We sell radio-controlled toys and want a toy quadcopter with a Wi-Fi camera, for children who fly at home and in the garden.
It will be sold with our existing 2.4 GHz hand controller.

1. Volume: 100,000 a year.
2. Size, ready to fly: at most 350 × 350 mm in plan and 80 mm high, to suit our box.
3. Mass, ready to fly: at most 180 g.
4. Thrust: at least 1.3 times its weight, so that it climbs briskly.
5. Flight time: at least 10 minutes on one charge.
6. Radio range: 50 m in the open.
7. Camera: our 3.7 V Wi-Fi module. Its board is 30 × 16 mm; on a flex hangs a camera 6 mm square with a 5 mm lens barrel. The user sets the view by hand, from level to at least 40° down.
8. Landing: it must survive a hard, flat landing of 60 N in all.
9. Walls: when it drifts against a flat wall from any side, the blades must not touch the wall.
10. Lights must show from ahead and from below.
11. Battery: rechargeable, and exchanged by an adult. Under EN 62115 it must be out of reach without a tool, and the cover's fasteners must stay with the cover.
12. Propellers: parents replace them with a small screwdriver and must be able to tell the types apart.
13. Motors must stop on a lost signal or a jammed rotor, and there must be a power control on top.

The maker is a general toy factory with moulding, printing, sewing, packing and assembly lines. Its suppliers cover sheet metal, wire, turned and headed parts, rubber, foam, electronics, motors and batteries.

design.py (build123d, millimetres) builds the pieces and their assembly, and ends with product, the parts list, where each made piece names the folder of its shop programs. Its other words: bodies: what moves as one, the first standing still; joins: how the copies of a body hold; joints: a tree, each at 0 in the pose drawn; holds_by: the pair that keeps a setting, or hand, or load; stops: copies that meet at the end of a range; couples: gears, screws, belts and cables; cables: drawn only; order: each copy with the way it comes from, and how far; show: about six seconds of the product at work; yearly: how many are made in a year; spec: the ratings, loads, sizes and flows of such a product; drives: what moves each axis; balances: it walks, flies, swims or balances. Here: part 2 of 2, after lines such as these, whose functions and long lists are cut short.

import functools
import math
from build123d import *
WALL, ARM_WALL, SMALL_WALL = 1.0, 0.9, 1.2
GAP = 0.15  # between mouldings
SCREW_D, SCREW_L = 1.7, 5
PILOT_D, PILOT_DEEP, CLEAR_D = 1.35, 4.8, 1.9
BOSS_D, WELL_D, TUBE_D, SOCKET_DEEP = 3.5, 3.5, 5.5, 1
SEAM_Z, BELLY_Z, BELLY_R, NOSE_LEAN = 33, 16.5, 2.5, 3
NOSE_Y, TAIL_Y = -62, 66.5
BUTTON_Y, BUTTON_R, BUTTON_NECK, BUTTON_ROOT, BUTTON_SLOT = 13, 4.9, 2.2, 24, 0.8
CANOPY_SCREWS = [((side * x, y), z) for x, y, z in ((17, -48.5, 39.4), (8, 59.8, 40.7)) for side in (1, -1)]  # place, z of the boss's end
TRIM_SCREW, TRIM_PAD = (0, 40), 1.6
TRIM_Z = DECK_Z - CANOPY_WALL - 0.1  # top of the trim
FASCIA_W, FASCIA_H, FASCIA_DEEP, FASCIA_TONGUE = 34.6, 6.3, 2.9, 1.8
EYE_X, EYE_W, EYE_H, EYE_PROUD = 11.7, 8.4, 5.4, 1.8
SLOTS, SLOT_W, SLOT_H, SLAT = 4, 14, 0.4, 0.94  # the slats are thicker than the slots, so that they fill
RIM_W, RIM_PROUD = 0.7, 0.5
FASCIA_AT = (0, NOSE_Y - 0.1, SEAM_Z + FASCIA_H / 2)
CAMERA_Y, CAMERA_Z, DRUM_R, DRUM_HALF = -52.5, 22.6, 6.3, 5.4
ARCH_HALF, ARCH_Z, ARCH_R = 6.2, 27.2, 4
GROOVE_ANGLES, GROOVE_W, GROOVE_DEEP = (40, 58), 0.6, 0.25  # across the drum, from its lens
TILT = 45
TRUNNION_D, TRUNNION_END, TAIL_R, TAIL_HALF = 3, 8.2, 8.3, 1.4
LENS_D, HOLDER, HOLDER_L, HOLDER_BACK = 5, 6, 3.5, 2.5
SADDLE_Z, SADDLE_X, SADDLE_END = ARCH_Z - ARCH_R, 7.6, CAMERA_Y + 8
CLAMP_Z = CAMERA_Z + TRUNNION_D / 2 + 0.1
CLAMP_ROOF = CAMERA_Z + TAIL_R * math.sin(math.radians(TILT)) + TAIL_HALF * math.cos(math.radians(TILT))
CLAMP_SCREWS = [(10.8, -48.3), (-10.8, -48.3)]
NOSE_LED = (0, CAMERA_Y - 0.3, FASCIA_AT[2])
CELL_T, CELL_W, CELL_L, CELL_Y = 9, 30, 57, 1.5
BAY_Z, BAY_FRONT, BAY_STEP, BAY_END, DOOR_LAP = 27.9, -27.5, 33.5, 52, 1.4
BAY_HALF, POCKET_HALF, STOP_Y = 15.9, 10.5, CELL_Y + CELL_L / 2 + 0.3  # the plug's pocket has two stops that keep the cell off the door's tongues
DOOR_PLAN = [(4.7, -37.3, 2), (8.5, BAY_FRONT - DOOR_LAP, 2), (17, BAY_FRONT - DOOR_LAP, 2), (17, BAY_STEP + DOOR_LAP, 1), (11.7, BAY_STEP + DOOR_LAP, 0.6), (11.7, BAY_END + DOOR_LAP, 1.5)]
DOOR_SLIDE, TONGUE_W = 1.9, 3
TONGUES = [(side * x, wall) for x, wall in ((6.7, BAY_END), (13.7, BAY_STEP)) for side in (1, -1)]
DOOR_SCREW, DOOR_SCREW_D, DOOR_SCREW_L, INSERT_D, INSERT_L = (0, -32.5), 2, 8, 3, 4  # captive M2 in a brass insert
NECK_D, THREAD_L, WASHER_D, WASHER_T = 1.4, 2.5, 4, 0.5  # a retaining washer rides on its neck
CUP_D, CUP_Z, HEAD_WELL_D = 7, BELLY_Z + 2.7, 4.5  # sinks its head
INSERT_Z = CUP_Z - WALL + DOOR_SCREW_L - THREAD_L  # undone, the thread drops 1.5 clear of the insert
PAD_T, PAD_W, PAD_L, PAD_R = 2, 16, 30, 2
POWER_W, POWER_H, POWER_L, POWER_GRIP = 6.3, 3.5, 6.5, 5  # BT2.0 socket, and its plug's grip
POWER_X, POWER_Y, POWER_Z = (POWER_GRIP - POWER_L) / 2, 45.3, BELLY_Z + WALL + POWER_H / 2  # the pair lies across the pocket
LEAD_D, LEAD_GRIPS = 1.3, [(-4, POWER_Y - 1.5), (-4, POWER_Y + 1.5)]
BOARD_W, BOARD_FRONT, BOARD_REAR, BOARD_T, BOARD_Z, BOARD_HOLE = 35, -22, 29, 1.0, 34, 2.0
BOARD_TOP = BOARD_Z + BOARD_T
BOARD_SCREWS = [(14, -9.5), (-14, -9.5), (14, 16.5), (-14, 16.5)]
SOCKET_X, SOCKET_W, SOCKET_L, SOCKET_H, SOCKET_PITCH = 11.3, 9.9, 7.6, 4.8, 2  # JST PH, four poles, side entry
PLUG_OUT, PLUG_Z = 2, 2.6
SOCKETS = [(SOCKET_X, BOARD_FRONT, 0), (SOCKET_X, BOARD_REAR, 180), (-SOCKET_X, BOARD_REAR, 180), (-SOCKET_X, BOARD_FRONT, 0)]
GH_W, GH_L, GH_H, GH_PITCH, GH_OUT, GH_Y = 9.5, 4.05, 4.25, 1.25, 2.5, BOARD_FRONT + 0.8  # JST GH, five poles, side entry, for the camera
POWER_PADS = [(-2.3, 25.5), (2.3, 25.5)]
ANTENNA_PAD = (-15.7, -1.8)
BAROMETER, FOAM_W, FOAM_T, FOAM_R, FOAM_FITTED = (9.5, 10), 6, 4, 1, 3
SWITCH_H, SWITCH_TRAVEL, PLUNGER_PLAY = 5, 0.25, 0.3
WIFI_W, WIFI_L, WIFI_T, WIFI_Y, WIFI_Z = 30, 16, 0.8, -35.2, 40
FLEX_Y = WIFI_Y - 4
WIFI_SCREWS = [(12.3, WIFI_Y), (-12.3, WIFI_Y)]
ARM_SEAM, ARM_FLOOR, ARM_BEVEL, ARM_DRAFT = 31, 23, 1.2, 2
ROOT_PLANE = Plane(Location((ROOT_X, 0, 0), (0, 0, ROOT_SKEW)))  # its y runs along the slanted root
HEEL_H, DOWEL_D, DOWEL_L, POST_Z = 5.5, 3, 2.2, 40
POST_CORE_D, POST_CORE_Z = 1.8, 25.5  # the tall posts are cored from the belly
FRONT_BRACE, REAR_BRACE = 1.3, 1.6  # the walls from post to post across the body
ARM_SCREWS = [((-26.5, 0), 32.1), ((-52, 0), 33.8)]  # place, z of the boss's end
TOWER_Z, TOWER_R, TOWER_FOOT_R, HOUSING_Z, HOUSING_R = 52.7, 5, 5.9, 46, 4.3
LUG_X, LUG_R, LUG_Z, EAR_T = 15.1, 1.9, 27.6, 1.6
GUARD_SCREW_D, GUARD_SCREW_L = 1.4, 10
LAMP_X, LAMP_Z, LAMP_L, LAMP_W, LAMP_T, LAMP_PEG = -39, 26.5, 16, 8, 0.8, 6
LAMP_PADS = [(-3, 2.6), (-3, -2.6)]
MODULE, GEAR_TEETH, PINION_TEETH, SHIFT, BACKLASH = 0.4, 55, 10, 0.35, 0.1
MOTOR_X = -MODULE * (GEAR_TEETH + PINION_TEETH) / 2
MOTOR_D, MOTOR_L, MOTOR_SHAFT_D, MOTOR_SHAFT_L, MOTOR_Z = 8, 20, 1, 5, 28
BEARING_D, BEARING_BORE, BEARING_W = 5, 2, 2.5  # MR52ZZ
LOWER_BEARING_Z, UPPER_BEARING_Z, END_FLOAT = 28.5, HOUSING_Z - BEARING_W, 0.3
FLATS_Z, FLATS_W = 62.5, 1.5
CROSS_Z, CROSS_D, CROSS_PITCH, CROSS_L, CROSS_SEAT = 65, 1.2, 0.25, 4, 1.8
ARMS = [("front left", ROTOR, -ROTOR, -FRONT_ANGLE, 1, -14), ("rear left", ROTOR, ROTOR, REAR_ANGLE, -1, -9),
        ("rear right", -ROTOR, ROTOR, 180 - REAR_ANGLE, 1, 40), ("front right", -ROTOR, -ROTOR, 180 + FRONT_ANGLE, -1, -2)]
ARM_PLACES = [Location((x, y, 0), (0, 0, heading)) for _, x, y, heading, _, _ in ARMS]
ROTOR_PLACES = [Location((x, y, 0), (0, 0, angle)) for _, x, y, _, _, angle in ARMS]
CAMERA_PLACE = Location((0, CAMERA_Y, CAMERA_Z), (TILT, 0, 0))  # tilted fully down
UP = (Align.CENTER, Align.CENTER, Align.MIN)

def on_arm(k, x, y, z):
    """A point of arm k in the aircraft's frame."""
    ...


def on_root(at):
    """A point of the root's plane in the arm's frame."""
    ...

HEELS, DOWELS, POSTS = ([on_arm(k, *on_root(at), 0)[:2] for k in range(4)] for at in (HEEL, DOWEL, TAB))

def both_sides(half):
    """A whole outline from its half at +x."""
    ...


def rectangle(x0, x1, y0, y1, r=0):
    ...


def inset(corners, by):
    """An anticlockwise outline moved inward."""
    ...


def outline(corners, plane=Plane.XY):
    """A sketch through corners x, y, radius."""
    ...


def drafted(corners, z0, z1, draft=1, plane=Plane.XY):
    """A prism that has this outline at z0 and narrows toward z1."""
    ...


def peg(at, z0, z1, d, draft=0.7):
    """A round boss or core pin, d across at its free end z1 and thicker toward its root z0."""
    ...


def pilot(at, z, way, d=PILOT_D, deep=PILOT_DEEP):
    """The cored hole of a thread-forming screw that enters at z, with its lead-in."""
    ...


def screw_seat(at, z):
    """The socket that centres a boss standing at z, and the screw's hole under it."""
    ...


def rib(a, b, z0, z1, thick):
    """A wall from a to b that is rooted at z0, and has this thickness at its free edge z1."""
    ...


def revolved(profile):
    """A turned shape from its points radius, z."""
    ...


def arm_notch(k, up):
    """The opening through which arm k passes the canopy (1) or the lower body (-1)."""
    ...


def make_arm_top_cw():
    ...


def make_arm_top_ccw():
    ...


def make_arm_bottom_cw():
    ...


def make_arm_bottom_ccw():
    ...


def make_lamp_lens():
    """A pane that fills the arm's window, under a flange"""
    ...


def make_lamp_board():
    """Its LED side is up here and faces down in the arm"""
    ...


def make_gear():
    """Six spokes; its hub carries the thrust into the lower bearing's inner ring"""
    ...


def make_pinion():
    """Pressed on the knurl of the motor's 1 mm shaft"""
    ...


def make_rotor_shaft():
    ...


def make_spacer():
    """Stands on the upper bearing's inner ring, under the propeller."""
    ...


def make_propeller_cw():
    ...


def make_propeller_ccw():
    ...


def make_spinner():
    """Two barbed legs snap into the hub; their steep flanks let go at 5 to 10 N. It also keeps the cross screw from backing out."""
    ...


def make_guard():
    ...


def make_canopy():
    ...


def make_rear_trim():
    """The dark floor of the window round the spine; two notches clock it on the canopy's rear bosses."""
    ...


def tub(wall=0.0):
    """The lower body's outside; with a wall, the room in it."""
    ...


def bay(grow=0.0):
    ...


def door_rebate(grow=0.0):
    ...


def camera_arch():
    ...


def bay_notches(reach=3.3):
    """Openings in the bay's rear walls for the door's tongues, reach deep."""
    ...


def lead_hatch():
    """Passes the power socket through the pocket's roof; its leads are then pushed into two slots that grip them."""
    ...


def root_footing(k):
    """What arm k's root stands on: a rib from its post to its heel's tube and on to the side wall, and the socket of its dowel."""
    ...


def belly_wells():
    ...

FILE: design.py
@functools.cache
def make_lower_body():
    floor, back = BELLY_Z + WALL / 2, NOSE_Y - 0.1 + FASCIA_DEEP
    # Camera saddles, the ledge for the drum's tail and the ribs behind the fascia
    nose = [drafted(rectangle(-SADDLE_X, SADDLE_X, NOSE_Y, SADDLE_END), floor, SADDLE_Z)]
    nose += [drafted(rectangle(x - 0.8, x + 0.8, NOSE_Y, back + 3.65), floor, SEAM_Z - FASCIA_TONGUE - 0.1, 0.6) for x in (10.5, -10.5)]
    with BuildPart() as body:
        add(tub())
        add(tub(WALL).cut(*nose), mode=Mode.SUBTRACT)
        add([arm_notch(k, -1) for k in range(4)], mode=Mode.SUBTRACT)
        add([drafted(rectangle(x - 0.6, x + 0.6, back + 0.1, back + 3.5), SEAM_Z - FASCIA_TONGUE - 0.2, SEAM_Z + 2, 0.6) for x in (10.5, -10.5)])
        add(camera_arch(), mode=Mode.SUBTRACT)
        with BuildSketch(Plane.YZ):
            with Locations((CAMERA_Y, CAMERA_Z + 2)):
                SlotCenterToCenter(4, TRUNNION_D + 0.2, rotation=90)
        extrude(amount=SADDLE_X + 0.5, both=True, mode=Mode.SUBTRACT)
        add(drafted(rectangle(-ARCH_HALF + 0.3, ARCH_HALF - 0.3, SADDLE_END - 2, SADDLE_END + 1), ARCH_Z, CAMERA_Z - TAIL_HALF), mode=Mode.SUBTRACT)
        # Braces from post to post, ribs from there to each heel and the side wall, and the dowels' sockets
        add([rib(POSTS[a], POSTS[b], floor, POST_Z - SOCKET_DEEP - GAP, thick) for a, b, thick in ((0, 3, FRONT_BRACE), (1, 2, REAR_BRACE))])
        add([root_footing(k) & tub(WALL / 2) for k in range(4)])
        for k, side in ((0, 1), (3, -1)):  # ties the front roots to the bay, which is the body's backbone
            add([rib(POSTS[k], (side * BAY_HALF, BAY_FRONT + 0.5), floor, BAY_Z + WALL / 2, SMALL_WALL), rib(DOWELS[k], (side * BAY_HALF, DOWELS[k][1]), floor, ARM_FLOOR - GAP, WALL)])
        add(rib(DOOR_SCREW, (0, BAY_FRONT), floor, BAY_Z + WALL / 2, SMALL_WALL))
        add([peg(at, ARM_FLOOR + 0.1, ARM_FLOOR - DOWEL_L - 0.8, DOWEL_D + 0.05, 1).fuse(peg(at, ARM_FLOOR + 0.1, ARM_FLOOR - 0.3, DOWEL_D, 35)) for at in DOWELS], mode=Mode.SUBTRACT)
        # Cell bay
        add([bay(WALL), door_rebate(WALL), peg(DOOR_SCREW, floor, INSERT_Z + INSERT_L + 2 * WALL, 2 * INSERT_D)])
        add([bay(), door_rebate(), peg(DOOR_SCREW, INSERT_Z - 1, INSERT_Z + INSERT_L + WALL, INSERT_D - 0.1, 0.6), *bay_notches(), lead_hatch()], mode=Mode.SUBTRACT)
        add(peg(DOOR_SCREW, INSERT_Z - 1, INSERT_Z, WASHER_D + 0.2), mode=Mode.SUBTRACT)  # centres the washer while the screw is first driven through it
        # Screw tubes for the canopy, and for the arms' heels
        tubes = CANOPY_SCREWS + [(at, ARM_FLOOR - SOCKET_DEEP) for at in HEELS]
        add([peg(at, floor + 0.3, z + SOCKET_DEEP, TUBE_D) for at, z in tubes])
        add([drafted(rectangle(x - 0.5, x + 0.5, y + 1, TAIL_Y), floor, SEAM_Z - 2, 0.5) & tub(WALL / 2) for (x, y), _ in CANOPY_SCREWS[2:]])
        add(belly_wells() + [screw_seat(at, z) for at, z in tubes], mode=Mode.SUBTRACT)
        # Bosses for the clamp and the two boards, and the posts for the arms' tabs
        bosses = [(at, floor, CLAMP_Z) for at in CLAMP_SCREWS] + [(at, floor, WIFI_Z) for at in WIFI_SCREWS] + [(at, BAY_Z + WALL / 2, BOARD_Z) for at in BOARD_SCREWS]
        bosses += [(at, floor, POST_Z) for at in POSTS]
        add([peg(at, root, z, BOSS_D) for at, root, z in bosses])
        add([pilot(at, z, -1) for at, _, z in bosses] + [peg(at, BELLY_Z - 1, POST_CORE_Z, POST_CORE_D, 0.5) for at in POSTS + WIFI_SCREWS], mode=Mode.SUBTRACT)
        add(peg((0, BUTTON_Y), BAY_Z + WALL / 2, BOARD_Z, 2.2))  # props the board under the button
    return body.part


def make_battery_door():
    """Slides back until its four tongues hook over the floor, and takes one sunk, captive screw"""
    z, end = BELLY_Z + WALL, DOOR_LAP - GAP
    with BuildPart() as door:
        extrude(outline(inset(both_sides(DOOR_PLAN), GAP), Plane.XY.offset(BELLY_Z)), amount=WALL)
        with BuildSketch(*[Plane.YZ.shift_origin((0, wall, z)).offset(x) for x, wall in TONGUES]):
            Polygon((end - 2.5, 0), (end, 0), (end, GAP), (end + 1, GAP), (end + 1.5, GAP + 0.3), (end + 1.5, GAP + SMALL_WALL + 0.1), (end - 1.5, GAP + SMALL_WALL + 0.1), align=None)
        extrude(amount=TONGUE_W / 2, both=True)
        add(peg(DOOR_SCREW, z, CUP_Z, CUP_D))
        add([peg(DOOR_SCREW, BELLY_Z - 1, CUP_Z - WALL, HEAD_WELL_D), peg(DOOR_SCREW, BELLY_Z, CUP_Z + 1, DOOR_SCREW_D + 0.3, 0)], mode=Mode.SUBTRACT)
        # Grip ribs
        with BuildSketch(Plane.XY.offset(BELLY_Z)):
            with Locations((0, 42)), GridLocations(0, 2.4, 1, 4):
                SlotOverall(12, 1)
        extrude(amount=-0.4)
    return door.part


def make_fascia():
    """Built face up: z is the way forward, y is up."""
    top, low = FASCIA_H / 2, -FASCIA_H / 2
    face = both_sides([(FASCIA_W / 2, low, 0.4), (FASCIA_W / 2 - 0.1, top, 2)])
    with BuildPart() as fascia:
        extrude(outline(face), amount=-FASCIA_DEEP)
        extrude(outline(rectangle(-13, 13, low - FASCIA_TONGUE, low + 0.5, 0.2), Plane.XY.offset(-FASCIA_DEEP)), amount=SMALL_WALL)
        extrude(outline(inset(face, SLAT), Plane.XY.offset(-FASCIA_DEEP)), amount=FASCIA_DEEP - SMALL_WALL, mode=Mode.SUBTRACT)
        extrude(outline(face) - outline(inset(face, RIM_W)) - outline(rectangle(-EYE_X, EYE_X, -FASCIA_H, FASCIA_H)), amount=RIM_PROUD)
        # The eyes' rims are a little thicker, so that they fill
        with BuildSketch():
            with GridLocations(2 * EYE_X, 0, 2, 1):
                SlotOverall(EYE_W, EYE_H)
                SlotOverall(EYE_W - 2 * SMALL_WALL, EYE_H - 2 * SMALL_WALL, mode=Mode.SUBTRACT)
                Circle(0.9)
        extrude(amount=EYE_PROUD)
        fillet(fascia.edges().group_by(Axis.Z)[-1], 0.2)
        with BuildSketch():
            with GridLocations(0, SLOT_H + SLAT, 1, SLOTS):
                Rectangle(SLOT_W, SLOT_H)
        extrude(amount=-SMALL_WALL, mode=Mode.SUBTRACT)
    return fascia.part


def drum_notches():
    """Half of the lens hole and half of the flex's slot."""
    lens = Solid.make_cylinder(LENS_D / 2 + 0.05, 4, Plane((0, -3.8, 0), z_dir=(0, -1, 0)))
    return [lens, Solid.make_box(0.6, 6, 5, Plane((-0.3, 4, -2.5)))]


def make_camera_shell():
    """Half of the drum, about z, looking to -y. Two of them, one turned over, close round the camera."""
    stud = 4.6
    with BuildPart() as shell:
        add(peg((0, 0), 0, DRUM_HALF, 2 * DRUM_R - 0.15))
        fillet(shell.edges().group_by(Axis.Z)[-1], 0.8)
        with Locations(*[Rot(0, 0, side * angle) * Pos(0, GROOVE_DEEP - DRUM_R - 0.5) for angle in GROOVE_ANGLES for side in (1, -1)]):
            Box(GROOVE_W, 1, DRUM_HALF, align=UP, mode=Mode.SUBTRACT)
        add(drafted(rectangle(-TAIL_HALF, TAIL_HALF, DRUM_R - 1, TAIL_R), 0, DRUM_HALF - 1.5, 0.6))
        add(peg((0, 0), DRUM_HALF - 0.5, TRUNNION_END, TRUNNION_D, 0))
        chamfer(shell.edges().group_by(Axis.Z)[-1], 0.3)
        # The room, less two pillars and the ribs before and behind the sensor's holder
        inside = [peg((x, 0), DRUM_HALF, 0, 3) for x in (stud, -stud)] + [Solid.make_box(4, 3, 3, Plane((-2, HOLDER_BACK, 2.6))), Solid.make_box(1.4, 5, 3, Plane((-0.7, HOLDER_BACK - HOLDER_L - GAP - 5, 2.6)))]
        add(peg((0, 0), -1, DRUM_HALF - SMALL_WALL, 2 * (DRUM_R - SMALL_WALL) - 0.15).cut(*inside), mode=Mode.SUBTRACT)
        add(drum_notches(), mode=Mode.SUBTRACT)
        add(peg((stud, 0), 0.1, -1.8, 1.1, 0))
        chamfer(shell.edges().group_by(Axis.Z)[0], 0.2)
        add(peg((-stud, 0), -1, 2.2, 1.2, 0), mode=Mode.SUBTRACT)
    return shell.part


def make_camera_clamp():
    """Holds the trunnions down, stops the tilt and carries the nose LED"""
    front, rear, inner, t = CAMERA_Y - 2.8, CAMERA_Y + 5.5, ARCH_HALF, SMALL_WALL
    with BuildPart() as clamp:
        with BuildSketch(Plane.XZ.offset(-front)):
            half = [(inner + 0.1, CLAMP_Z), (13.3, CLAMP_Z), (13.3, CLAMP_Z + t), (inner + 0.1 + t, CLAMP_Z + t), (inner - 0.05 + t, CLAMP_ROOF + t), (0, CLAMP_ROOF + t), (0, CLAMP_ROOF), (inner - 0.05, CLAMP_ROOF)]
            Polygon(*half, align=None)
            mirror(about=Plane.YZ)
        extrude(amount=front - rear)
        with BuildSketch(Plane.XY.offset(CLAMP_Z)):
            with Locations(*CLAMP_SCREWS):
                Circle(2.25)
        extrude(amount=t)
        add([peg(at, CLAMP_Z - 1, CLAMP_Z + 2, CLEAR_D, 0) for at in CLAMP_SCREWS], mode=Mode.SUBTRACT)
        add(drafted(rectangle(-3, 3, NOSE_LED[1] - 2.45, NOSE_LED[1] - 1), CLAMP_ROOF + t / 2, NOSE_LED[2] + 1, 0.7))
        with BuildSketch(Plane.XZ.offset(-front)):
            with Locations((0, NOSE_LED[2] + 2)):
                SlotCenterToCenter(4, 3.05, rotation=90)
        extrude(amount=-3, mode=Mode.SUBTRACT)
    return clamp.part


def make_flight_board():
    with BuildPart() as board:
        extrude(outline(rectangle(-BOARD_W / 2, BOARD_W / 2, BOARD_FRONT, BOARD_REAR, 1)), amount=BOARD_T)
        with Locations(*BOARD_SCREWS):
            Hole(BOARD_HOLE / 2)
    return board.part


def make_cell_pad():
    """Open-cell foam, squeezed 30% by the cell"""
    with BuildPart() as pad:
        with BuildSketch():
            RectangleRounded(PAD_W, PAD_L, PAD_R)
        extrude(amount=PAD_T)
    return pad.part


def make_barometer_foam():
    """Keeps rotor wash and light off the barometer. Its top is stuck to the canopy's tube, which presses its bare, open-celled underside on the board"""
    with BuildPart() as foam:
        with BuildSketch():
            RectangleRounded(FOAM_W, FOAM_W, FOAM_R)
        extrude(amount=FOAM_T)
    return foam.part


# Bought parts

def make_motor_can():
    """Front face on z = 0, shaft toward +z."""
    with BuildPart() as can:
        with Locations((0, 0, -MOTOR_L)):
            Cylinder(MOTOR_D / 2, MOTOR_L, align=UP)
        fillet(can.edges().group_by(Axis.Z)[-1], 0.4)
        Cylinder(1.5, 0.5, align=UP)
        with Locations((0, 0, -MOTOR_L)):
            Cylinder(MOTOR_D / 2 - 0.5, 0.8, mode=Mode.SUBTRACT)
        with Locations((0, 0, 0.5)):
            Hole(MOTOR_SHAFT_D / 2 + 0.03, MOTOR_L - 1.5)
    return can.part


def make_motor_shaft():
    with BuildPart() as shaft:
        with Locations((0, 0, 3 - MOTOR_L)):
            Cylinder(MOTOR_SHAFT_D / 2, MOTOR_SHAFT_L + MOTOR_L - 3, align=UP)
        chamfer(shaft.edges().group_by(Axis.Z)[-1], 0.1)
        with Locations((0, 0, MOTOR_SHAFT_L - 3.5)), PolarLocations(MOTOR_SHAFT_D / 2, 8):
            Box(0.16, 0.1, 3, align=UP)  # knurl
    return shaft.part


def ring(outer, bore):
    with BuildPart() as shape:
        Cylinder(outer / 2, BEARING_W, align=UP)
        Hole(bore / 2)
        chamfer(shape.edges().filter_by(GeomType.CIRCLE), 0.08)
    return shape.part


def make_bearing_outer():
    return ring(BEARING_D, 3.2)


def make_bearing_inner():
    return ring(3.1, BEARING_BORE)


def tapping_screw(d, length):
    """Pan head with a cross recess; the head's underside lies on z = 0."""
    head, high = 0.95 * d, 0.8 * d
    with BuildPart() as screw:
        add(revolved([(0, -length), (0.1 * d, -length), (d / 2, 0.8 * d - length), (d / 2, 0), (head, 0), (head, 0.55 * high), (0.65 * head, high), (0, high)]))
        with Locations((0, 0, high)), PolarLocations(0, 2, angular_range=180):
            Box(d, 0.25 * d, high, mode=Mode.SUBTRACT)
    return screw.part


def make_shell_screw():
    return tapping_screw(SCREW_D, SCREW_L)


def make_guard_screw():
    return tapping_screw(GUARD_SCREW_D, GUARD_SCREW_L)


def make_door_screw():
    with BuildPart() as screw:
        r, neck, shoulder = DOOR_SCREW_D / 2, NECK_D / 2, THREAD_L - DOOR_SCREW_L
        add(revolved([(0, -DOOR_SCREW_L), (r - 0.25, -DOOR_SCREW_L), (r, 0.25 - DOOR_SCREW_L), (r, shoulder), (neck, shoulder), (neck, 0), (2, 0), (2, 0.7), (1.2, 1.6), (0, 1.6)]))
        with Locations((0, 0, 1.6)), PolarLocations(0, 2, angular_range=180):
            Box(2, 0.5, 1.8, mode=Mode.SUBTRACT)
    return screw.part


def make_door_washer():
    with BuildPart() as washer:
        with BuildSketch():
            Circle(WASHER_D / 2)
            Circle(NECK_D / 2, mode=Mode.SUBTRACT)
            with PolarLocations(NECK_D / 2, 3):
                SlotOverall(1.4, 0.3, mode=Mode.SUBTRACT)
        extrude(amount=WASHER_T)
    return washer.part


def make_door_insert():
    with BuildPart() as insert:
        with Locations((0, 0, -INSERT_L)):
            Cylinder(INSERT_D / 2, INSERT_L, align=UP)
        Hole(DOOR_SCREW_D / 2)
    return insert.part


def make_propeller_screw():
    with BuildPart() as screw:
        add(revolved([(0, -CROSS_L), (0.45, -CROSS_L), (CROSS_D / 2, 0.15 - CROSS_L), (CROSS_D / 2, 0), (0.9, 0), (0.9, 0.3), (0.65, 0.5), (0, 0.5)]))
        with Locations((0, 0, 0.5)), PolarLocations(0, 2, angular_range=180):
            Box(1.1, 0.25, 0.7, mode=Mode.SUBTRACT)
    return screw.part


def make_friction_ring():
    with BuildPart() as o_ring:
        Torus(TRUNNION_D / 2 + 0.5, 0.5)
    return o_ring.part


def make_camera():
    """Sensor, square holder and lens barrel, looking to -y from the drum's axis."""
    with BuildPart() as camera:
        with Locations((0, HOLDER_BACK - HOLDER_L / 2, 0)):
            Box(HOLDER, HOLDER_L, HOLDER)
        with BuildSketch(Plane.XZ):
            Circle(LENS_D / 2)
        extrude(amount=5.6)
        with BuildSketch(Plane.XZ.offset(5.6)):
            Circle(1.4)
        extrude(amount=-0.6, taper=35, mode=Mode.SUBTRACT)
    return camera.part


def make_wifi_board():
    with BuildPart() as board:
        Box(WIFI_W, WIFI_L, WIFI_T, align=UP)
        with Locations(*[(x, 0) for x, _ in WIFI_SCREWS]):
            Hole(BOARD_HOLE / 2)
        with Locations((0, -2, WIFI_T)):
            Box(15, 10, 1.6, align=UP)  # shield can
        with Locations((0, FLEX_Y - WIFI_Y, -1.2)):
            Box(9, 4, 1.2, align=UP)  # socket of the camera's flex
    return board.part


def make_nose_led():
    with BuildPart() as led:
        Cylinder(1.5, 5.2, align=UP)
        fillet(led.edges().group_by(Axis.Z)[-1], 1.45)
        Cylinder(1.9, 1, align=UP)
        with Locations((1.27, 0, -4), (-1.27, 0, -4)):
            Box(0.5, 0.5, 4, align=UP)
    return led.part


def make_cell():
    with BuildPart() as cell:
        with Locations((0, -2, 0)):
            Box(CELL_W, CELL_L - 4, CELL_T, align=UP)
        fillet(cell.edges().filter_by(Axis.Y), 2.5)
        with Locations((0, CELL_L / 2 - 2, CELL_T / 2)):
            Box(CELL_W - 3, 4, 6)  # protection board under its tape
    return cell.part


def keyed_block(wide, high, y0, y1, key):
    """A connector's body along y, with two bevelled corners as its key."""
    corners = both_sides([(wide / 2 - key, -high / 2, 0), (wide / 2, key - high / 2, 0), (wide / 2, high / 2, 0)])
    return Solid.extrude(outline(corners, Plane.XZ.offset(-y0)).face(), (0, y1 - y0, 0))


def make_power_socket():
    """Its mouth lies on y = 0 and faces -y."""
    with BuildPart() as socket:
        add(keyed_block(POWER_W, POWER_H, 0, POWER_L, 0.5))
        add(keyed_block(POWER_W - 1, POWER_H - 1, 0, 3.5, 0.6), mode=Mode.SUBTRACT)
    return socket.part


def make_power_plug():
    with BuildPart() as plug:
        add([keyed_block(POWER_W, POWER_H, -POWER_GRIP, 0, 0.5), keyed_block(POWER_W - 0.96, POWER_H - 1, 0, 3.4, 0.6)])
    return plug.part


def make_board_socket():
    """Stands on z = 0; its mouth lies on y = 0 and faces -y."""
    with BuildPart() as socket:
        with Locations((0, SOCKET_L / 2, 0)):
            Box(SOCKET_W, SOCKET_L, SOCKET_H, align=UP)
        with Locations((0, 0, PLUG_Z)):
            add(keyed_block(SOCKET_W - 1.1, 3.3, 0, 4.9, 0.6), mode=Mode.SUBTRACT)
    return socket.part


def make_board_plug():
    with BuildPart() as plug:
        with Locations((0, 0, PLUG_Z)):
            add([keyed_block(SOCKET_W - 1.06, 3.3, 0, 4.8, 0.6), keyed_block(SOCKET_W - 0.1, 4.4, -PLUG_OUT, 0, 0.3)])
    return plug.part


def make_camera_socket():
    """Stands on z = 0; its mouth lies on y = 0 and faces -y."""
    with BuildPart() as socket:
        with Locations((0, GH_L / 2, 0)):
            Box(GH_W, GH_L, GH_H, align=UP)
        with Locations((0, 0, GH_H / 2)):
            add(keyed_block(GH_W - 2, 2.6, 0, 3.2, 0.5), mode=Mode.SUBTRACT)
    return socket.part


def make_camera_plug():
    with BuildPart() as plug:
        with Locations((0, 0, GH_H / 2)):
            add([keyed_block(GH_W - 1.96, 2.6, 0, 3.1, 0.5), keyed_block(GH_W - 1.5, 3.8, -GH_OUT, 0, 0.3)])
    return plug.part


def make_switch_body():
    with BuildPart() as switch:
        Box(6, 6, 3.5, align=UP)
        with GridLocations(7.5, 4.5, 2, 2):
            Box(1.5, 0.7, 0.3, align=UP)
        with Locations((0, 0, 3.5)):
            Hole(1.8, 1.5)
    return switch.part


def make_switch_button():
    with BuildPart() as button:
        with Locations((0, 0, 2 + SWITCH_TRAVEL)):
            Cylinder(1.75, SWITCH_H - 2 - SWITCH_TRAVEL, align=UP)
    return button.part


if __name__ == "__main__":
    upside_down = Rot(180, 0, 0)
    cw, ccw = ARM_PLACES[0::2], ARM_PLACES[1::2]
    motor_places = [arm * Pos(MOTOR_X, 0, MOTOR_Z) * upside_down for arm in ARM_PLACES]
    bearing_places = [arm * Pos(0, 0, z) for arm in ARM_PLACES for z in (LOWER_BEARING_Z, UPPER_BEARING_Z)]
    socket_places = [Location((x, y, BOARD_TOP), (0, 0, turn)) for x, y, turn in SOCKETS]
    power_place = Location((POWER_X, POWER_Y, POWER_Z), (0, 0, -90))
    screw_places = {
        "arm": [arm * Pos(*at, z - WALL) * upside_down for arm in ARM_PLACES for at, z in ARM_SCREWS],
        "heel": [Pos(*at, ARM_FLOOR - SOCKET_DEEP - WALL) * upside_down for at in HEELS],
        "clamp": [Pos(*at, CLAMP_Z + SMALL_WALL) for at in CLAMP_SCREWS],
        "wifi": [Pos(*at, WIFI_Z + WIFI_T) for at in WIFI_SCREWS],
        "board": [Pos(*at, BOARD_TOP) for at in BOARD_SCREWS],
        "canopy": [Pos(*at, z - WALL) * upside_down for at, z in CANOPY_SCREWS],
        "trim": [Pos(*TRIM_SCREW, TRIM_Z - TRIM_PAD) * upside_down],
        "tab": [Pos(*at, POST_Z + SMALL_WALL) for at in POSTS],
    }
    lens, lamp_board, guard, gear, pinion, shaft = make_lamp_lens(), make_lamp_board(), make_guard(), make_gear(), make_pinion(), make_rotor_shaft()
    top_ccw, bottom_ccw, prop_cw, prop_ccw = make_arm_top_ccw(), make_arm_bottom_ccw(), make_propeller_cw(), make_propeller_ccw()
    spacer, spinner, shell, o_ring = make_spacer(), make_spinner(), make_camera_shell(), make_friction_ring()
    can, motor_shaft, outer, inner = make_motor_can(), make_motor_shaft(), make_bearing_outer(), make_bearing_inner()
    screw, guard_screw, prop_screw, socket, plug = make_shell_screw(), make_guard_screw(), make_propeller_screw(), make_board_socket(), make_board_plug()

    assembly = Compound(children=[
        Pos() * make_lower_body(),  # Lower body-1
        Pos() * make_canopy(),  # Canopy-1
        Pos() * make_rear_trim(),  # Rear trim-1
        Pos(*FASCIA_AT) * Rot(90, 0, 0) * make_fascia(),  # Fascia-1
        Pos() * make_battery_door(),  # Battery door-1
        Pos(*DOOR_SCREW, INSERT_Z) * upside_down * make_door_insert(),  # Door insert-1
        Pos(*DOOR_SCREW, CUP_Z - WALL) * upside_down * make_door_screw(),  # Door screw-1
        Pos(*DOOR_SCREW, INSERT_Z - WASHER_T) * make_door_washer(),  # Door washer-1
        *[CAMERA_PLACE * Rot(0, turn, 0) * shell for turn in (90, -90)],  # Camera shell
        *[CAMERA_PLACE * Rot(0, turn, 0) * Pos(0, 0, (DRUM_HALF + ARCH_HALF) / 2) * o_ring for turn in (90, -90)],  # Friction ring
        CAMERA_PLACE * make_camera(),  # Camera-1
        Pos() * make_camera_clamp(),  # Camera clamp-1
        Pos(*NOSE_LED) * Rot(90, 0, 0) * make_nose_led(),  # Nose LED-1
        Pos(0, WIFI_Y, WIFI_Z) * make_wifi_board(),  # WiFi board-1
        Pos(0, 0, BOARD_Z) * make_flight_board(),  # Flight board-1
        Pos(*BAROMETER, BOARD_TOP) * make_barometer_foam(),  # Barometer foam-1
        Pos(0, BUTTON_Y, BOARD_TOP) * make_switch_body(),  # Switch body-1
        Pos(0, BUTTON_Y, BOARD_TOP) * make_switch_button(),  # Switch button-1
        *[place * socket for place in socket_places],  # Board socket
        *[place * plug for place in socket_places],  # Board plug
        Pos(0, GH_Y, BOARD_TOP) * make_camera_socket(),  # Camera socket-1
        Pos(0, GH_Y, BOARD_TOP) * make_camera_plug(),  # Camera plug-1
        Pos(0, CELL_Y, BELLY_Z + WALL) * make_cell(),  # Cell-1
        Pos(0, CELL_Y, BAY_Z - PAD_T) * make_cell_pad(),  # Cell pad-1
        power_place * make_power_socket(),  # Power socket-1
        power_place * make_power_plug(),  # Power plug-1
        *[arm * make_arm_top_cw() for arm in cw],  # Arm top CW
        *[arm * top_ccw for arm in ccw],  # Arm top CCW
        *[arm * make_arm_bottom_cw() for arm in cw],  # Arm bottom CW
        *[arm * bottom_ccw for arm in ccw],  # Arm bottom CCW
        *[arm * Pos(LAMP_X, 0, ARM_FLOOR) * lens for arm in ARM_PLACES],  # Lamp lens
        *[arm * Pos(LAMP_X, 0, LAMP_Z + LAMP_T) * upside_down * lamp_board for arm in ARM_PLACES],  # Lamp board
        *[arm * guard for arm in ARM_PLACES],  # Guard
        *[place * can for place in motor_places],  # Motor can
        *[place * motor_shaft for place in motor_places],  # Motor shaft
        *[arm * Pos(MOTOR_X, 0, 0) * pinion for arm in ARM_PLACES],  # Pinion
        *[arm * gear for arm in ARM_PLACES],  # Gear
        *[place * outer for place in bearing_places],  # Bearing outer ring
        *[place * inner for place in bearing_places],  # Bearing inner ring
        *[rotor * shaft for rotor in ROTOR_PLACES],  # Rotor shaft
        *[rotor * spacer for rotor in ROTOR_PLACES],  # Spacer
        *[rotor * prop_cw for rotor in ROTOR_PLACES[0::2]],  # Propeller CW
        *[rotor * prop_ccw for rotor in ROTOR_PLACES[1::2]],  # Propeller CCW
        *[rotor * spinner for rotor in ROTOR_PLACES],  # Spinner

        *[rotor * Pos(0, hand * CROSS_SEAT, CROSS_Z) * Rot(-90 * hand, 0, 0) * prop_screw for rotor, (*_, hand, _) in zip(ROTOR_PLACES, ARMS)],  # Propeller screw
        *[arm * Pos(LUG_X, 0, ARM_SEAM + EAR_T) * guard_screw for arm in ARM_PLACES],  # Guard screw
        *[place * screw for places in screw_places.values() for place in places],  # Shell screw
    ])


def moulded(name, material, finish, **more):
    return {name: {"folder": name.lower().replace(" ", "_"), "material": material, "finish": finish, **more}}


def bought(name, sold_as, material, finish, grams, **more):
    return {name: {"bought": sold_as, "material": material, "finish": finish, "grams": grams, **more}}


def copies(name, *numbers):
    return [f"{name}-{n}" for n in numbers]


def handed(name, k):
    return f"{name} {'CW' if ARMS[k][4] > 0 else 'CCW'}-{k // 2 + 1}"


def bearings(part, k):
    """The lower and the upper one of arm k."""
    return copies(f"Bearing {part} ring", 2 * k + 1, 2 * k + 2)


def heading(k, x, y, z):
    """A direction of arm k in the aircraft's frame."""
    return tuple(Vector(on_arm(k, x, y, z)) - Vector(on_arm(k, 0, 0, 0)))


def wire(d, finish, *way):
    return {"d": d, "finish": finish, "through": [["airframe", at, toward] for at, toward in way]}


def pole(socket, n):
    """Where a lead enters pole n, 1 to 4, of a board plug, and its direction there."""
    x, y, turn = SOCKETS[socket]
    way = -1 if turn else 1
    return (x + way * (n - 2.5) * SOCKET_PITCH, y - way * PLUG_OUT, BOARD_TOP + PLUG_Z), (0, way, 0)


def arm_wires(k):
    """The motor pair comes down the tower's channel, the lamp pair joins it in the beam, and all four pass the root's gateway and end in the arm's plug."""
    way = lambda *points: [(on_arm(k, *at), heading(k, *toward)) for at, toward in points]
    inward, rear_cap, channel = (-1, 0, 0), MOTOR_Z + MOTOR_L - 0.4, MOTOR_X - 4.6
    colours = ("red pvc", "blue pvc") if ARMS[k][4] > 0 else ("white pvc", "black pvc")
    gateway = lambda across, z: ((*on_root((0.5, across)), z), tuple(-ROOT_PLANE.x_dir))
    wires = []
    for side, colour, n in zip((1, -1), colours, (1, 2)):
        wires.append(wire(0.9, colour, *way(((MOTOR_X + 1, 0.5 * side, rear_cap), (0, 0, 1)), ((MOTOR_X - 1.8, 0.5 * side, rear_cap + 2.8), inward), ((channel, 0.5 * side, rear_cap), (0, 0, -1)),
                                            ((channel, 0.5 * side, 37), (0, 0, -1)), ((channel - 3.5, 1.5 * side, 33.6), (-1, 0.5 * side, 0)), ((-27, 3.4 * side, 33.6), inward),
                                            ((-52, 3.2 * side, 35.5), inward), gateway(1 + side, 36.8)), pole(k, n)))
    for (x, y), colour, n in zip(LAMP_PADS, ("orange pvc", "grey pvc"), (3, 4)):
        y *= ARMS[k][4]
        side = -math.copysign(1, y)
        wires.append(wire(0.6, colour, *way(((LAMP_X + x, -y, LAMP_Z + LAMP_T), (0, 0, 1)), ((-52, 4.3 * side, 34), inward), gateway(1 + side, 35.3)), pole(k, n)))
    return wires


def body_wires():
    up, down, forward, back, left, right = (0, 0, 1), (0, 0, -1), (0, -1, 0), (0, 1, 0), (1, 0, 0), (-1, 0, 0)
    pole_x = lambda n: (n - 3) * GH_PITCH
    from_plug = lambda n: ((pole_x(n), GH_Y - GH_OUT, BOARD_TOP + GH_H / 2), forward)
    wires = []
    for (x, y), grip, side, colour in zip(POWER_PADS, LEAD_GRIPS, (-1, 1), ("black silicone", "red silicone")):
        pole_y, turn, flank = POWER_Y + side, 4, POCKET_HALF - 0.8
        wires.append(wire(LEAD_D, colour, ((5 + side, CELL_Y + CELL_L / 2, BELLY_Z + 4.5), back), ((0, 35.5 + side, POWER_Z), right), ((-flank, pole_y - turn, POWER_Z + 0.7 * side), back),
                          ((POWER_X - POWER_GRIP, pole_y, POWER_Z), left)))
        # The socket's leads lie in a loop, long enough to lift it 20 out of the belly
        wires.append(wire(LEAD_D, colour, ((POWER_X + POWER_L, pole_y, POWER_Z), left), ((flank, pole_y - turn, POWER_Z + 1 - 0.7 * side), forward), ((2.5, 33.5, 24 - 0.8 * side), right),
                          ((grip[0], grip[1] - turn, 23.5 - 0.7 * side), back), ((*grip, BAY_Z), up), ((*grip, BOARD_TOP + 1), up), ((x - 1, POSTS[1][1], POST_Z + 0.3), forward),
                          ((x, y + 4.5, BOARD_TOP + 4.5), forward), ((x, y, BOARD_TOP), down)))
    for n, colour in zip((1, 2, 3), ("red pvc", "yellow pvc", "black pvc")):
        wires.append(wire(0.6, colour, from_plug(n), ((pole_x(n), WIFI_Y + 6, WIFI_Z), up)))
    for n, x, colour in ((4, -1.27, "white pvc"), (5, 1.27, "black pvc")):
        wires.append(wire(0.6, colour, from_plug(n), ((n + 2, WIFI_Y, WIFI_Z - 0.6), forward), ((n + 2, WIFI_Y - 6, WIFI_Z - 2.5), (0, -1, -0.3)), ((x, NOSE_LED[1] + 4, NOSE_LED[2]), forward)))
    # The radio's and the Wi-Fi module's quarter-wave antennas end free under the canopy
    wires.append(wire(0.6, "white pvc", ((*ANTENNA_PAD, BOARD_TOP), up), ((-12, ANTENNA_PAD[1] + 6, 46), back), ((-10, 21, 47), back)))
    wires.append(wire(0.8, "grey pvc", ((9, WIFI_Y + 6, WIFI_Z + WIFI_T), up), ((9, WIFI_Y + 2, 45), forward), ((8, -55, 42), (0, -1, -0.4))))
    tail = Vector(back).rotate(Axis.X, TILT)
    flex = [["camera", tuple(CAMERA_PLACE.position + tail * r), tuple(tail)] for r in (HOLDER_BACK, TAIL_R)]
    flex += [["airframe", (0, -42.5, 26), down], ["airframe", (0, -40.8, 23.5), back], ["airframe", (0, FLEX_Y, 26), up], ["airframe", (0, FLEX_Y, WIFI_Z - 1.2), up]]
    return wires + [{"d": 0.3, "finish": "amber polyimide", "through": flex}]


def put(names, toward, travel):
    return {"put": names, "from": toward, "travel": travel}


ABOVE, BELOW, FOUR = (0, 0, 1), (0, 0, -1), (1, 2, 3, 4)


def arm_steps(k):
    n, name = k + 1, ARMS[k][0]
    lower, upper = zip(bearings("outer", k), bearings("inner", k))
    return [
        {"group": f"{name} motor", "steps": [{"put": [f"Motor can-{n}", f"Motor shaft-{n}"]}, put([f"Pinion-{n}"], BELOW, 8)]},
        {"group": f"{name} spindle", "steps": [{"put": [f"Gear-{n}"]}, put([f"Rotor shaft-{n}"], ABOVE, 10)]},
        {"group": f"{name} arm bottom", "steps": [{"put": [handed("Arm bottom", k)]}, put([f"Lamp lens-{n}"], ABOVE, 15), put([f"Lamp board-{n}"], ABOVE, 15)]},
        {"group": f"{name} arm", "steps": [
            {"put": [handed("Arm top", k)]}, put(list(lower), BELOW, 8), put(list(upper), ABOVE, 12), put([f"@{name} motor"], BELOW, 25), put([f"@{name} spindle"], BELOW, 45),
            put([f"@{name} arm bottom"], BELOW, 15), put(copies("Shell screw", 2 * n - 1, 2 * n), BELOW, 18)]},
        put([f"@{name} arm"], ABOVE, 40),
        put([f"Shell screw-{25 + n}"], ABOVE, 12), put([f"Shell screw-{8 + n}"], BELOW, 12),
    ]


def rotor_steps(k):
    n = k + 1
    across = tuple(Vector(0, ARMS[k][4]).rotate(Axis.Z, ARMS[k][5]))
    return [put([f"Guard-{n}"], heading(k, 1, 0, 0), 15), put([f"Guard screw-{n}"], ABOVE, 15), put([f"Spacer-{n}"], ABOVE, 25), put([handed("Propeller", k)], ABOVE, 22),
            put([f"Propeller screw-{n}"], across, 8), put([f"Spinner-{n}"], ABOVE, 10)]


BLACK, ORANGE, BLADE_ORANGE = "#1b1b1e plastic", "#ff5a1a plastic", "#ff8418 plastic"
MOTOR = "coreless motor 8 x 20, shaft 1 with knurled end, 3.7 V, 45000 rpm"
BEARING = "ball bearing MR52ZZ 2 x 5 x 2.5"
CAMERA = "Wi-Fi camera module 2.4 GHz, 3.7 V 1 W, with its camera on a flex"
SWITCH = "SMD push button, 6 square, 5 high, 1.6 N"
RATIO = GEAR_TEETH / PINION_TEETH

product = {
    "name": "Toy Wi-Fi camera quadcopter",
    "yearly": 100000,
    "balances": True,
    "pieces": {
        **moulded("Lower body", "ABS", BLACK), **moulded("Canopy", "ABS", ORANGE), **moulded("Rear trim", "ABS", BLACK), **moulded("Fascia", "ABS", BLACK),
        **moulded("Battery door", "ABS", BLACK), **moulded("Camera shell", "ABS", BLACK), **moulded("Camera clamp", "ABS", BLACK),
        **moulded("Arm top CW", "ABS", BLACK), **moulded("Arm top CCW", "ABS", BLACK), **moulded("Arm bottom CW", "ABS", BLACK), **moulded("Arm bottom CCW", "ABS", BLACK),
        **moulded("Lamp lens", "PC", "clear"), **moulded("Guard", "PP", BLACK),
        **moulded("Propeller CW", "PP", BLADE_ORANGE), **moulded("Propeller CCW", "PP", BLADE_ORANGE), **moulded("Spinner", "PP", BLADE_ORANGE),
        **moulded("Spacer", "acetal (POM)", "white plastic"), **moulded("Gear", "acetal (POM)", "dark grey plastic"), **moulded("Pinion", "PA6", "white plastic"),
        "Rotor shaft": {"folder": "rotor_shaft", "material": "stainless steel 304", "finish": "stainless steel",
                        "threads": [{"male": False, "d": CROSS_D, "pitch": CROSS_PITCH, "from": (0, FLATS_W / 2, CROSS_Z), "to": (0, -FLATS_W / 2, CROSS_Z)}]},
        "Flight board": {"folder": "flight_board", "material": "FR4", "finish": "blue plastic"},
        "Lamp board": {"folder": "lamp_board", "material": "FR4", "finish": "white plastic"},
        "Cell pad": {"folder": "cell_pad", "material": "foam", "finish": "black foam"},
        "Barometer foam": {"folder": "barometer_foam", "material": "foam", "finish": "black foam"},
        **bought("Motor can", MOTOR, "steel, nickel plated", "nickel", 4.66), **bought("Motor shaft", MOTOR, "stainless steel", "steel", 0.18),
        **bought("Bearing outer ring", BEARING, "bearing steel", "steel", 0.13), **bought("Bearing inner ring", BEARING, "bearing steel", "steel", 0.06),
        **bought("Camera", CAMERA, "plastic and glass", "black plastic", 0.5), **bought("WiFi board", CAMERA, "circuit board", "dark green plastic", 2),
        **bought("Switch body", SWITCH, "pa6", "black plastic", 0.25), **bought("Switch button", SWITCH, "pom", "grey plastic", 0.03),
        **bought("Cell", "lithium polymer pouch cell 903055, 3.7 V, 1200 mAh (labelled 1600), 15 C, with a protection board that reads its own thermistor", "foil pouch, lithium polymer", "silver foil", 28),
        **bought("Power socket", "BT2.0 socket, two poles, keyed, 9 A, 15 A peak", "pa6 and brass", "white plastic", 0.3),
        **bought("Power plug", "BT2.0 plug, two poles, keyed, 9 A, 15 A peak", "pa6 and brass", "white plastic", 0.3),
        **bought("Board socket", "JST PH socket S4B-PH-K, four poles, side entry, 2 A", "pa6 and brass", "white plastic", 0.3),
        **bought("Board plug", "JST PH plug PHR-4, four poles, keyed, 2 A", "pa6 and bronze", "white plastic", 0.2),
        **bought("Camera socket", "JST GH socket SM05B-GHS-TB, five poles, side entry, 1 A", "pa6 and brass", "beige plastic", 0.2),
        **bought("Camera plug", "JST GH plug GHR-05V-S, five poles, keyed, 1 A", "pa6 and bronze", "white plastic", 0.1),
        "Nose LED": {"bought": "LED 3", "finish": "clear"},
        "Friction ring": {"bought": f"ORING {TRUNNION_D}x1"},
        "Shell screw": {"bought": f"TAPPING {SCREW_D}x{SCREW_L}", "finish": "blackened steel"},
        "Door insert": {"bought": f"INSERT M{DOOR_SCREW_D}x{INSERT_L}"},
        **bought("Door screw", "captive cross-recess pan screw M2 x 8, neck 1.4, thread 2.5 long", "steel", "blackened steel", 0.25,
                 threads=[{"male": True, "d": DOOR_SCREW_D, "pitch": 0.4, "from": (0, 0, THREAD_L - DOOR_SCREW_L), "to": (0, 0, -DOOR_SCREW_L)}]),
        **bought("Door washer", "nylon retaining washer for M2 captive screws, 1.4 x 4 x 0.5", "pa6", "white plastic", 0.01),
        "Guard screw": {"bought": f"TAPPING {GUARD_SCREW_D}x{GUARD_SCREW_L}", "finish": "blackened steel"},
        **bought("Propeller screw", "miniature cross-recess pan screw M1.2 x 4, head 1.8 x 0.5, stainless, with locking patch", "stainless steel 304", "stainless steel", 0.04,
                 threads=[{"male": True, "d": CROSS_D, "pitch": CROSS_PITCH, "from": (0, 0, 0), "to": (0, 0, -CROSS_L)}]),
    },
    "bodies": {
        "airframe": ["Lower body-1"],
        **{f"{arm[0]} rotor": [handed("Propeller", k), *bearings("inner", k), *(f"{name}-{k + 1}" for name in ("Rotor shaft", "Gear", "Spacer", "Spinner", "Propeller screw"))] for k, arm in enumerate(ARMS)},
        **{f"{arm[0]} motor": [f"Motor shaft-{k + 1}", f"Pinion-{k + 1}"] for k, arm in enumerate(ARMS)},
        "camera": [*copies("Camera shell", 1, 2), *copies("Friction ring", 1, 2), "Camera-1"],
        "switch": ["Switch button-1"],
    },
    "joins": [
        *([a, b, "press"] for k in range(4) for a, b in (
            (f"Motor can-{k + 1}", handed("Arm top", k)), *((outer_ring, handed("Arm top", k)) for outer_ring in bearings("outer", k)),
            (f"Pinion-{k + 1}", f"Motor shaft-{k + 1}"), (f"Gear-{k + 1}", f"Rotor shaft-{k + 1}"))),
        # The shafts are only a push fit in the inner rings, and slide down on to the foot's fin once the propeller is off
        *([inner_ring, f"Rotor shaft-{k + 1}", "press"] for k in range(4) for inner_ring in bearings("inner", k)),
        *([f"Spinner-{k + 1}", handed("Propeller", k), "snap"] for k in range(4)),
        *([f"{name}-{k + 1}", handed("Arm bottom", k), "glue"] for k in range(4) for name in ("Lamp lens", "Lamp board")),
        ["Camera shell-1", "Camera shell-2", "glue"],  # solvent cement on the two pegs
        ["Door insert-1", "Lower body-1", "press"],  # melted in with a hot tip, its knurls embedded
        ["Door screw-1", "Door washer-1", "snap"],  # its three tabs spring over the thread and into the neck
        ["Switch body-1", "Flight board-1", "solder"], *([f"Board socket-{n}", "Flight board-1", "solder"] for n in range(1, 5)), ["Camera socket-1", "Flight board-1", "solder"],
        ["Nose LED-1", "Camera clamp-1", "glue"], ["Barometer foam-1", "Canopy-1", "glue"], ["Cell pad-1", "Lower body-1", "glue"],
        ["Power socket-1", "Battery door-1", "rests"],  # it hangs on its leads, and comes out of the pocket with the cell
        # Plugs hold by their sprung contacts and detents, and pull out by hand
        ["Power plug-1", "Power socket-1", "press"], *([f"Board plug-{n}", f"Board socket-{n}", "press"] for n in range(1, 5)), ["Camera plug-1", "Camera socket-1", "press"],
    ],
    "joints": [
        *({"name": f"{name} rotor", "type": "hinge", "on": "airframe", "moves": f"{name} rotor", "at": (x, y, HOUSING_Z), "axis": (0, 0, -hand)} for name, x, y, _, hand, _ in ARMS),
        *({"name": f"{arm[0]} motor", "type": "hinge", "on": "airframe", "moves": f"{arm[0]} motor", "at": on_arm(k, MOTOR_X, 0, MOTOR_Z), "axis": (0, 0, -arm[4])} for k, arm in enumerate(ARMS)),
        # Set by a finger before the flight
        {"name": "camera tilt", "type": "hinge", "on": "airframe", "moves": "camera", "at": (0, CAMERA_Y, CAMERA_Z), "axis": (1, 0, 0), "range": (-TILT, 0), "holds_by": ["Friction ring-1", "Lower body-1"]},
        # The canopy's tongue bends 0.55 to push it through the plunger; only the switch's own button moves here
        {"name": "switch", "type": "slide", "on": "airframe", "moves": "switch", "at": (0, BUTTON_Y, BOARD_TOP + SWITCH_H), "axis": BELOW, "range": (0, SWITCH_TRAVEL)},
    ],
    "stops": [{"joint": "camera tilt", "at": -TILT, "between": ["Camera shell-1", "Lower body-1"]}, {"joint": "camera tilt", "at": 0, "between": ["Camera shell-1", "Camera clamp-1"]}],
    "couples": [{"follows": f"{arm[0]} motor", "drive": f"{arm[0]} rotor", "ratio": -RATIO, "between": [f"Pinion-{k + 1}", f"Gear-{k + 1}"]} for k, arm in enumerate(ARMS)],
    # A motor gives 0.77 mN m an ampere, through 55 : 10. Hover: 5,060 rpm, 4.8 mN m, 1.38 A. Full throttle on 3.7 V: 6,100 rpm, 7 mN m, 2 A, and 240 g of thrust in all
    "drives": [{"joint": f"{arm[0]} rotor", "by": [f"Motor can-{k + 1}", f"Motor shaft-{k + 1}"], "rated": 0.005, "peak": 0.007, "speed": 36600} for k, arm in enumerate(ARMS)],
    # Rails. VBAT: the cell, 3.7 V, 4.8 A in hover and 8.5 A at most, through its own over-current and over-discharge switch, by 22 AWG leads and the keyed BT2.0 pair to the flight board.
    #   +2V8: regulator U5, 0.1 A, for the controller U1, inertial sensor U2, barometer U3 and radio U4, all on the board.
    # Motors: 26 AWG leads, VBAT on pole 1 of J1 to J4, returned on pole 2 through Q1 to Q4 and the shunts R14 to R17, with flyback diodes D1 to D4.
    #   A standing motor has 0.47 ohm and would take 8 A. U1 reads each shunt through R18 to R21 and cuts the 40 kHz duty back to 2 A, at the start and on a full cell too; a rotor that stays at the limit on a low duty is jammed, and is switched off in 0.1 s.
    # Arm lamps: 15 mA each, VBAT on pole 3 of the same plugs, returned on pole 4 through Q5.
    # Wi-Fi module: 0.3 A, switched by Q6 on pole 1 of the smaller J5, the controller's commands on pole 2, ground on pole 3; the camera hangs on its flex. Nose LED: 15 mA from the same rail, poles 4 and 5.
    # Stop: the power button SW1 resets U1, whatever its program does, so that R1 to R4 pull the gates of Q1 to Q4 low; U1 comes back off and on in turn. Throttle down or a lost signal open them too. There are no brakes or encoders.
    "cables": [*(lead for k in range(4) for lead in arm_wires(k)), *body_wires()],
    "order": [
        {"put": ["Lower body-1"]}, put(["Door insert-1"], BELOW, 10),
        {"group": "camera", "steps": [{"put": ["Camera shell-2"]}, put(["Camera-1"], (1, 0, 0), 10), put(["Camera shell-1"], (1, 0, 0), 10), put(["Friction ring-1"], (1, 0, 0), 5), put(["Friction ring-2"], (-1, 0, 0), 5)]},
        put(["@camera"], ABOVE, 22), put(["Camera clamp-1"], ABOVE, 15), put(copies("Shell screw", 13, 14), ABOVE, 18), put(["Nose LED-1"], ABOVE, 10),
        put(["Cell pad-1"], BELOW, 15),
        *(step for k in range(4) for step in arm_steps(k)),
        {"group": "flight board", "steps": [{"put": ["Flight board-1"]}, put([*copies("Board socket", *FOUR), "Camera socket-1"], ABOVE, 10), put(["Switch body-1", "Switch button-1"], ABOVE, 10)]},
        put(["@flight board"], ABOVE, 15), put(copies("Shell screw", 17, 18, 19, 20), ABOVE, 15), put(["Power socket-1"], ABOVE, 30),
        put([*copies("Board plug", 1, 4), "Camera plug-1"], (0, -1, 0), 6), put(copies("Board plug", 2, 3), (0, 1, 0), 6),
        put(["WiFi board-1"], ABOVE, 15), put(copies("Shell screw", 15, 16), ABOVE, 18),
        put(["Fascia-1"], ABOVE, 12),
        {"group": "canopy", "steps": [{"put": ["Canopy-1"]}, put(["Rear trim-1"], BELOW, 18), put(["Shell screw-25"], BELOW, 20), put(["Barometer foam-1"], BELOW, 10)]},
        put(["@canopy"], ABOVE, 25), put(copies("Shell screw", 21, 22, 23, 24), BELOW, 30),
        *(step for k in range(4) for step in rotor_steps(k)),
        {"put": ["Power plug-1"], "path": [(-3.6, 0, 0), (0, 0, -15)]}, put(["Cell-1"], BELOW, 15),
        put(["Door washer-1"], BELOW, 10), {"put": ["Battery door-1"], "path": [(0, -DOOR_SLIDE, 0), (0, 0, -6)]}, put(["Door screw-1"], BELOW, 12),
    ],
    "show": [
        {"move": {"camera tilt": -TILT}, "seconds": 0.7},
        {"move": {"switch": SWITCH_TRAVEL}, "seconds": 0.2},
        {"light": True, "seconds": 0.3},
        {"move": {**{f"{arm[0]} rotor": 720 for arm in ARMS}, "switch": 0}, "seconds": 1.3},
        {"move": {f"{arm[0]} rotor": 2880 for arm in ARMS}, "seconds": 1.8, "steady": True},
        {"move": {f"{arm[0]} rotor": 4680 + 360 * arm[4] for arm in ARMS}, "seconds": 1.7, "steady": True},
    ],
    # Load: a hard landing of about 37 times the weight on four feet
    "spec": {"grams": 163, "size": [None, None, 70], "volts": 3.7, "watts": 18, "run_hours": 0.17,
             "loads": [{"on": "Lower body-1", "newtons": 60, "way": BELOW, "at": (0, 0, BAY_Z + WALL)}]},
}
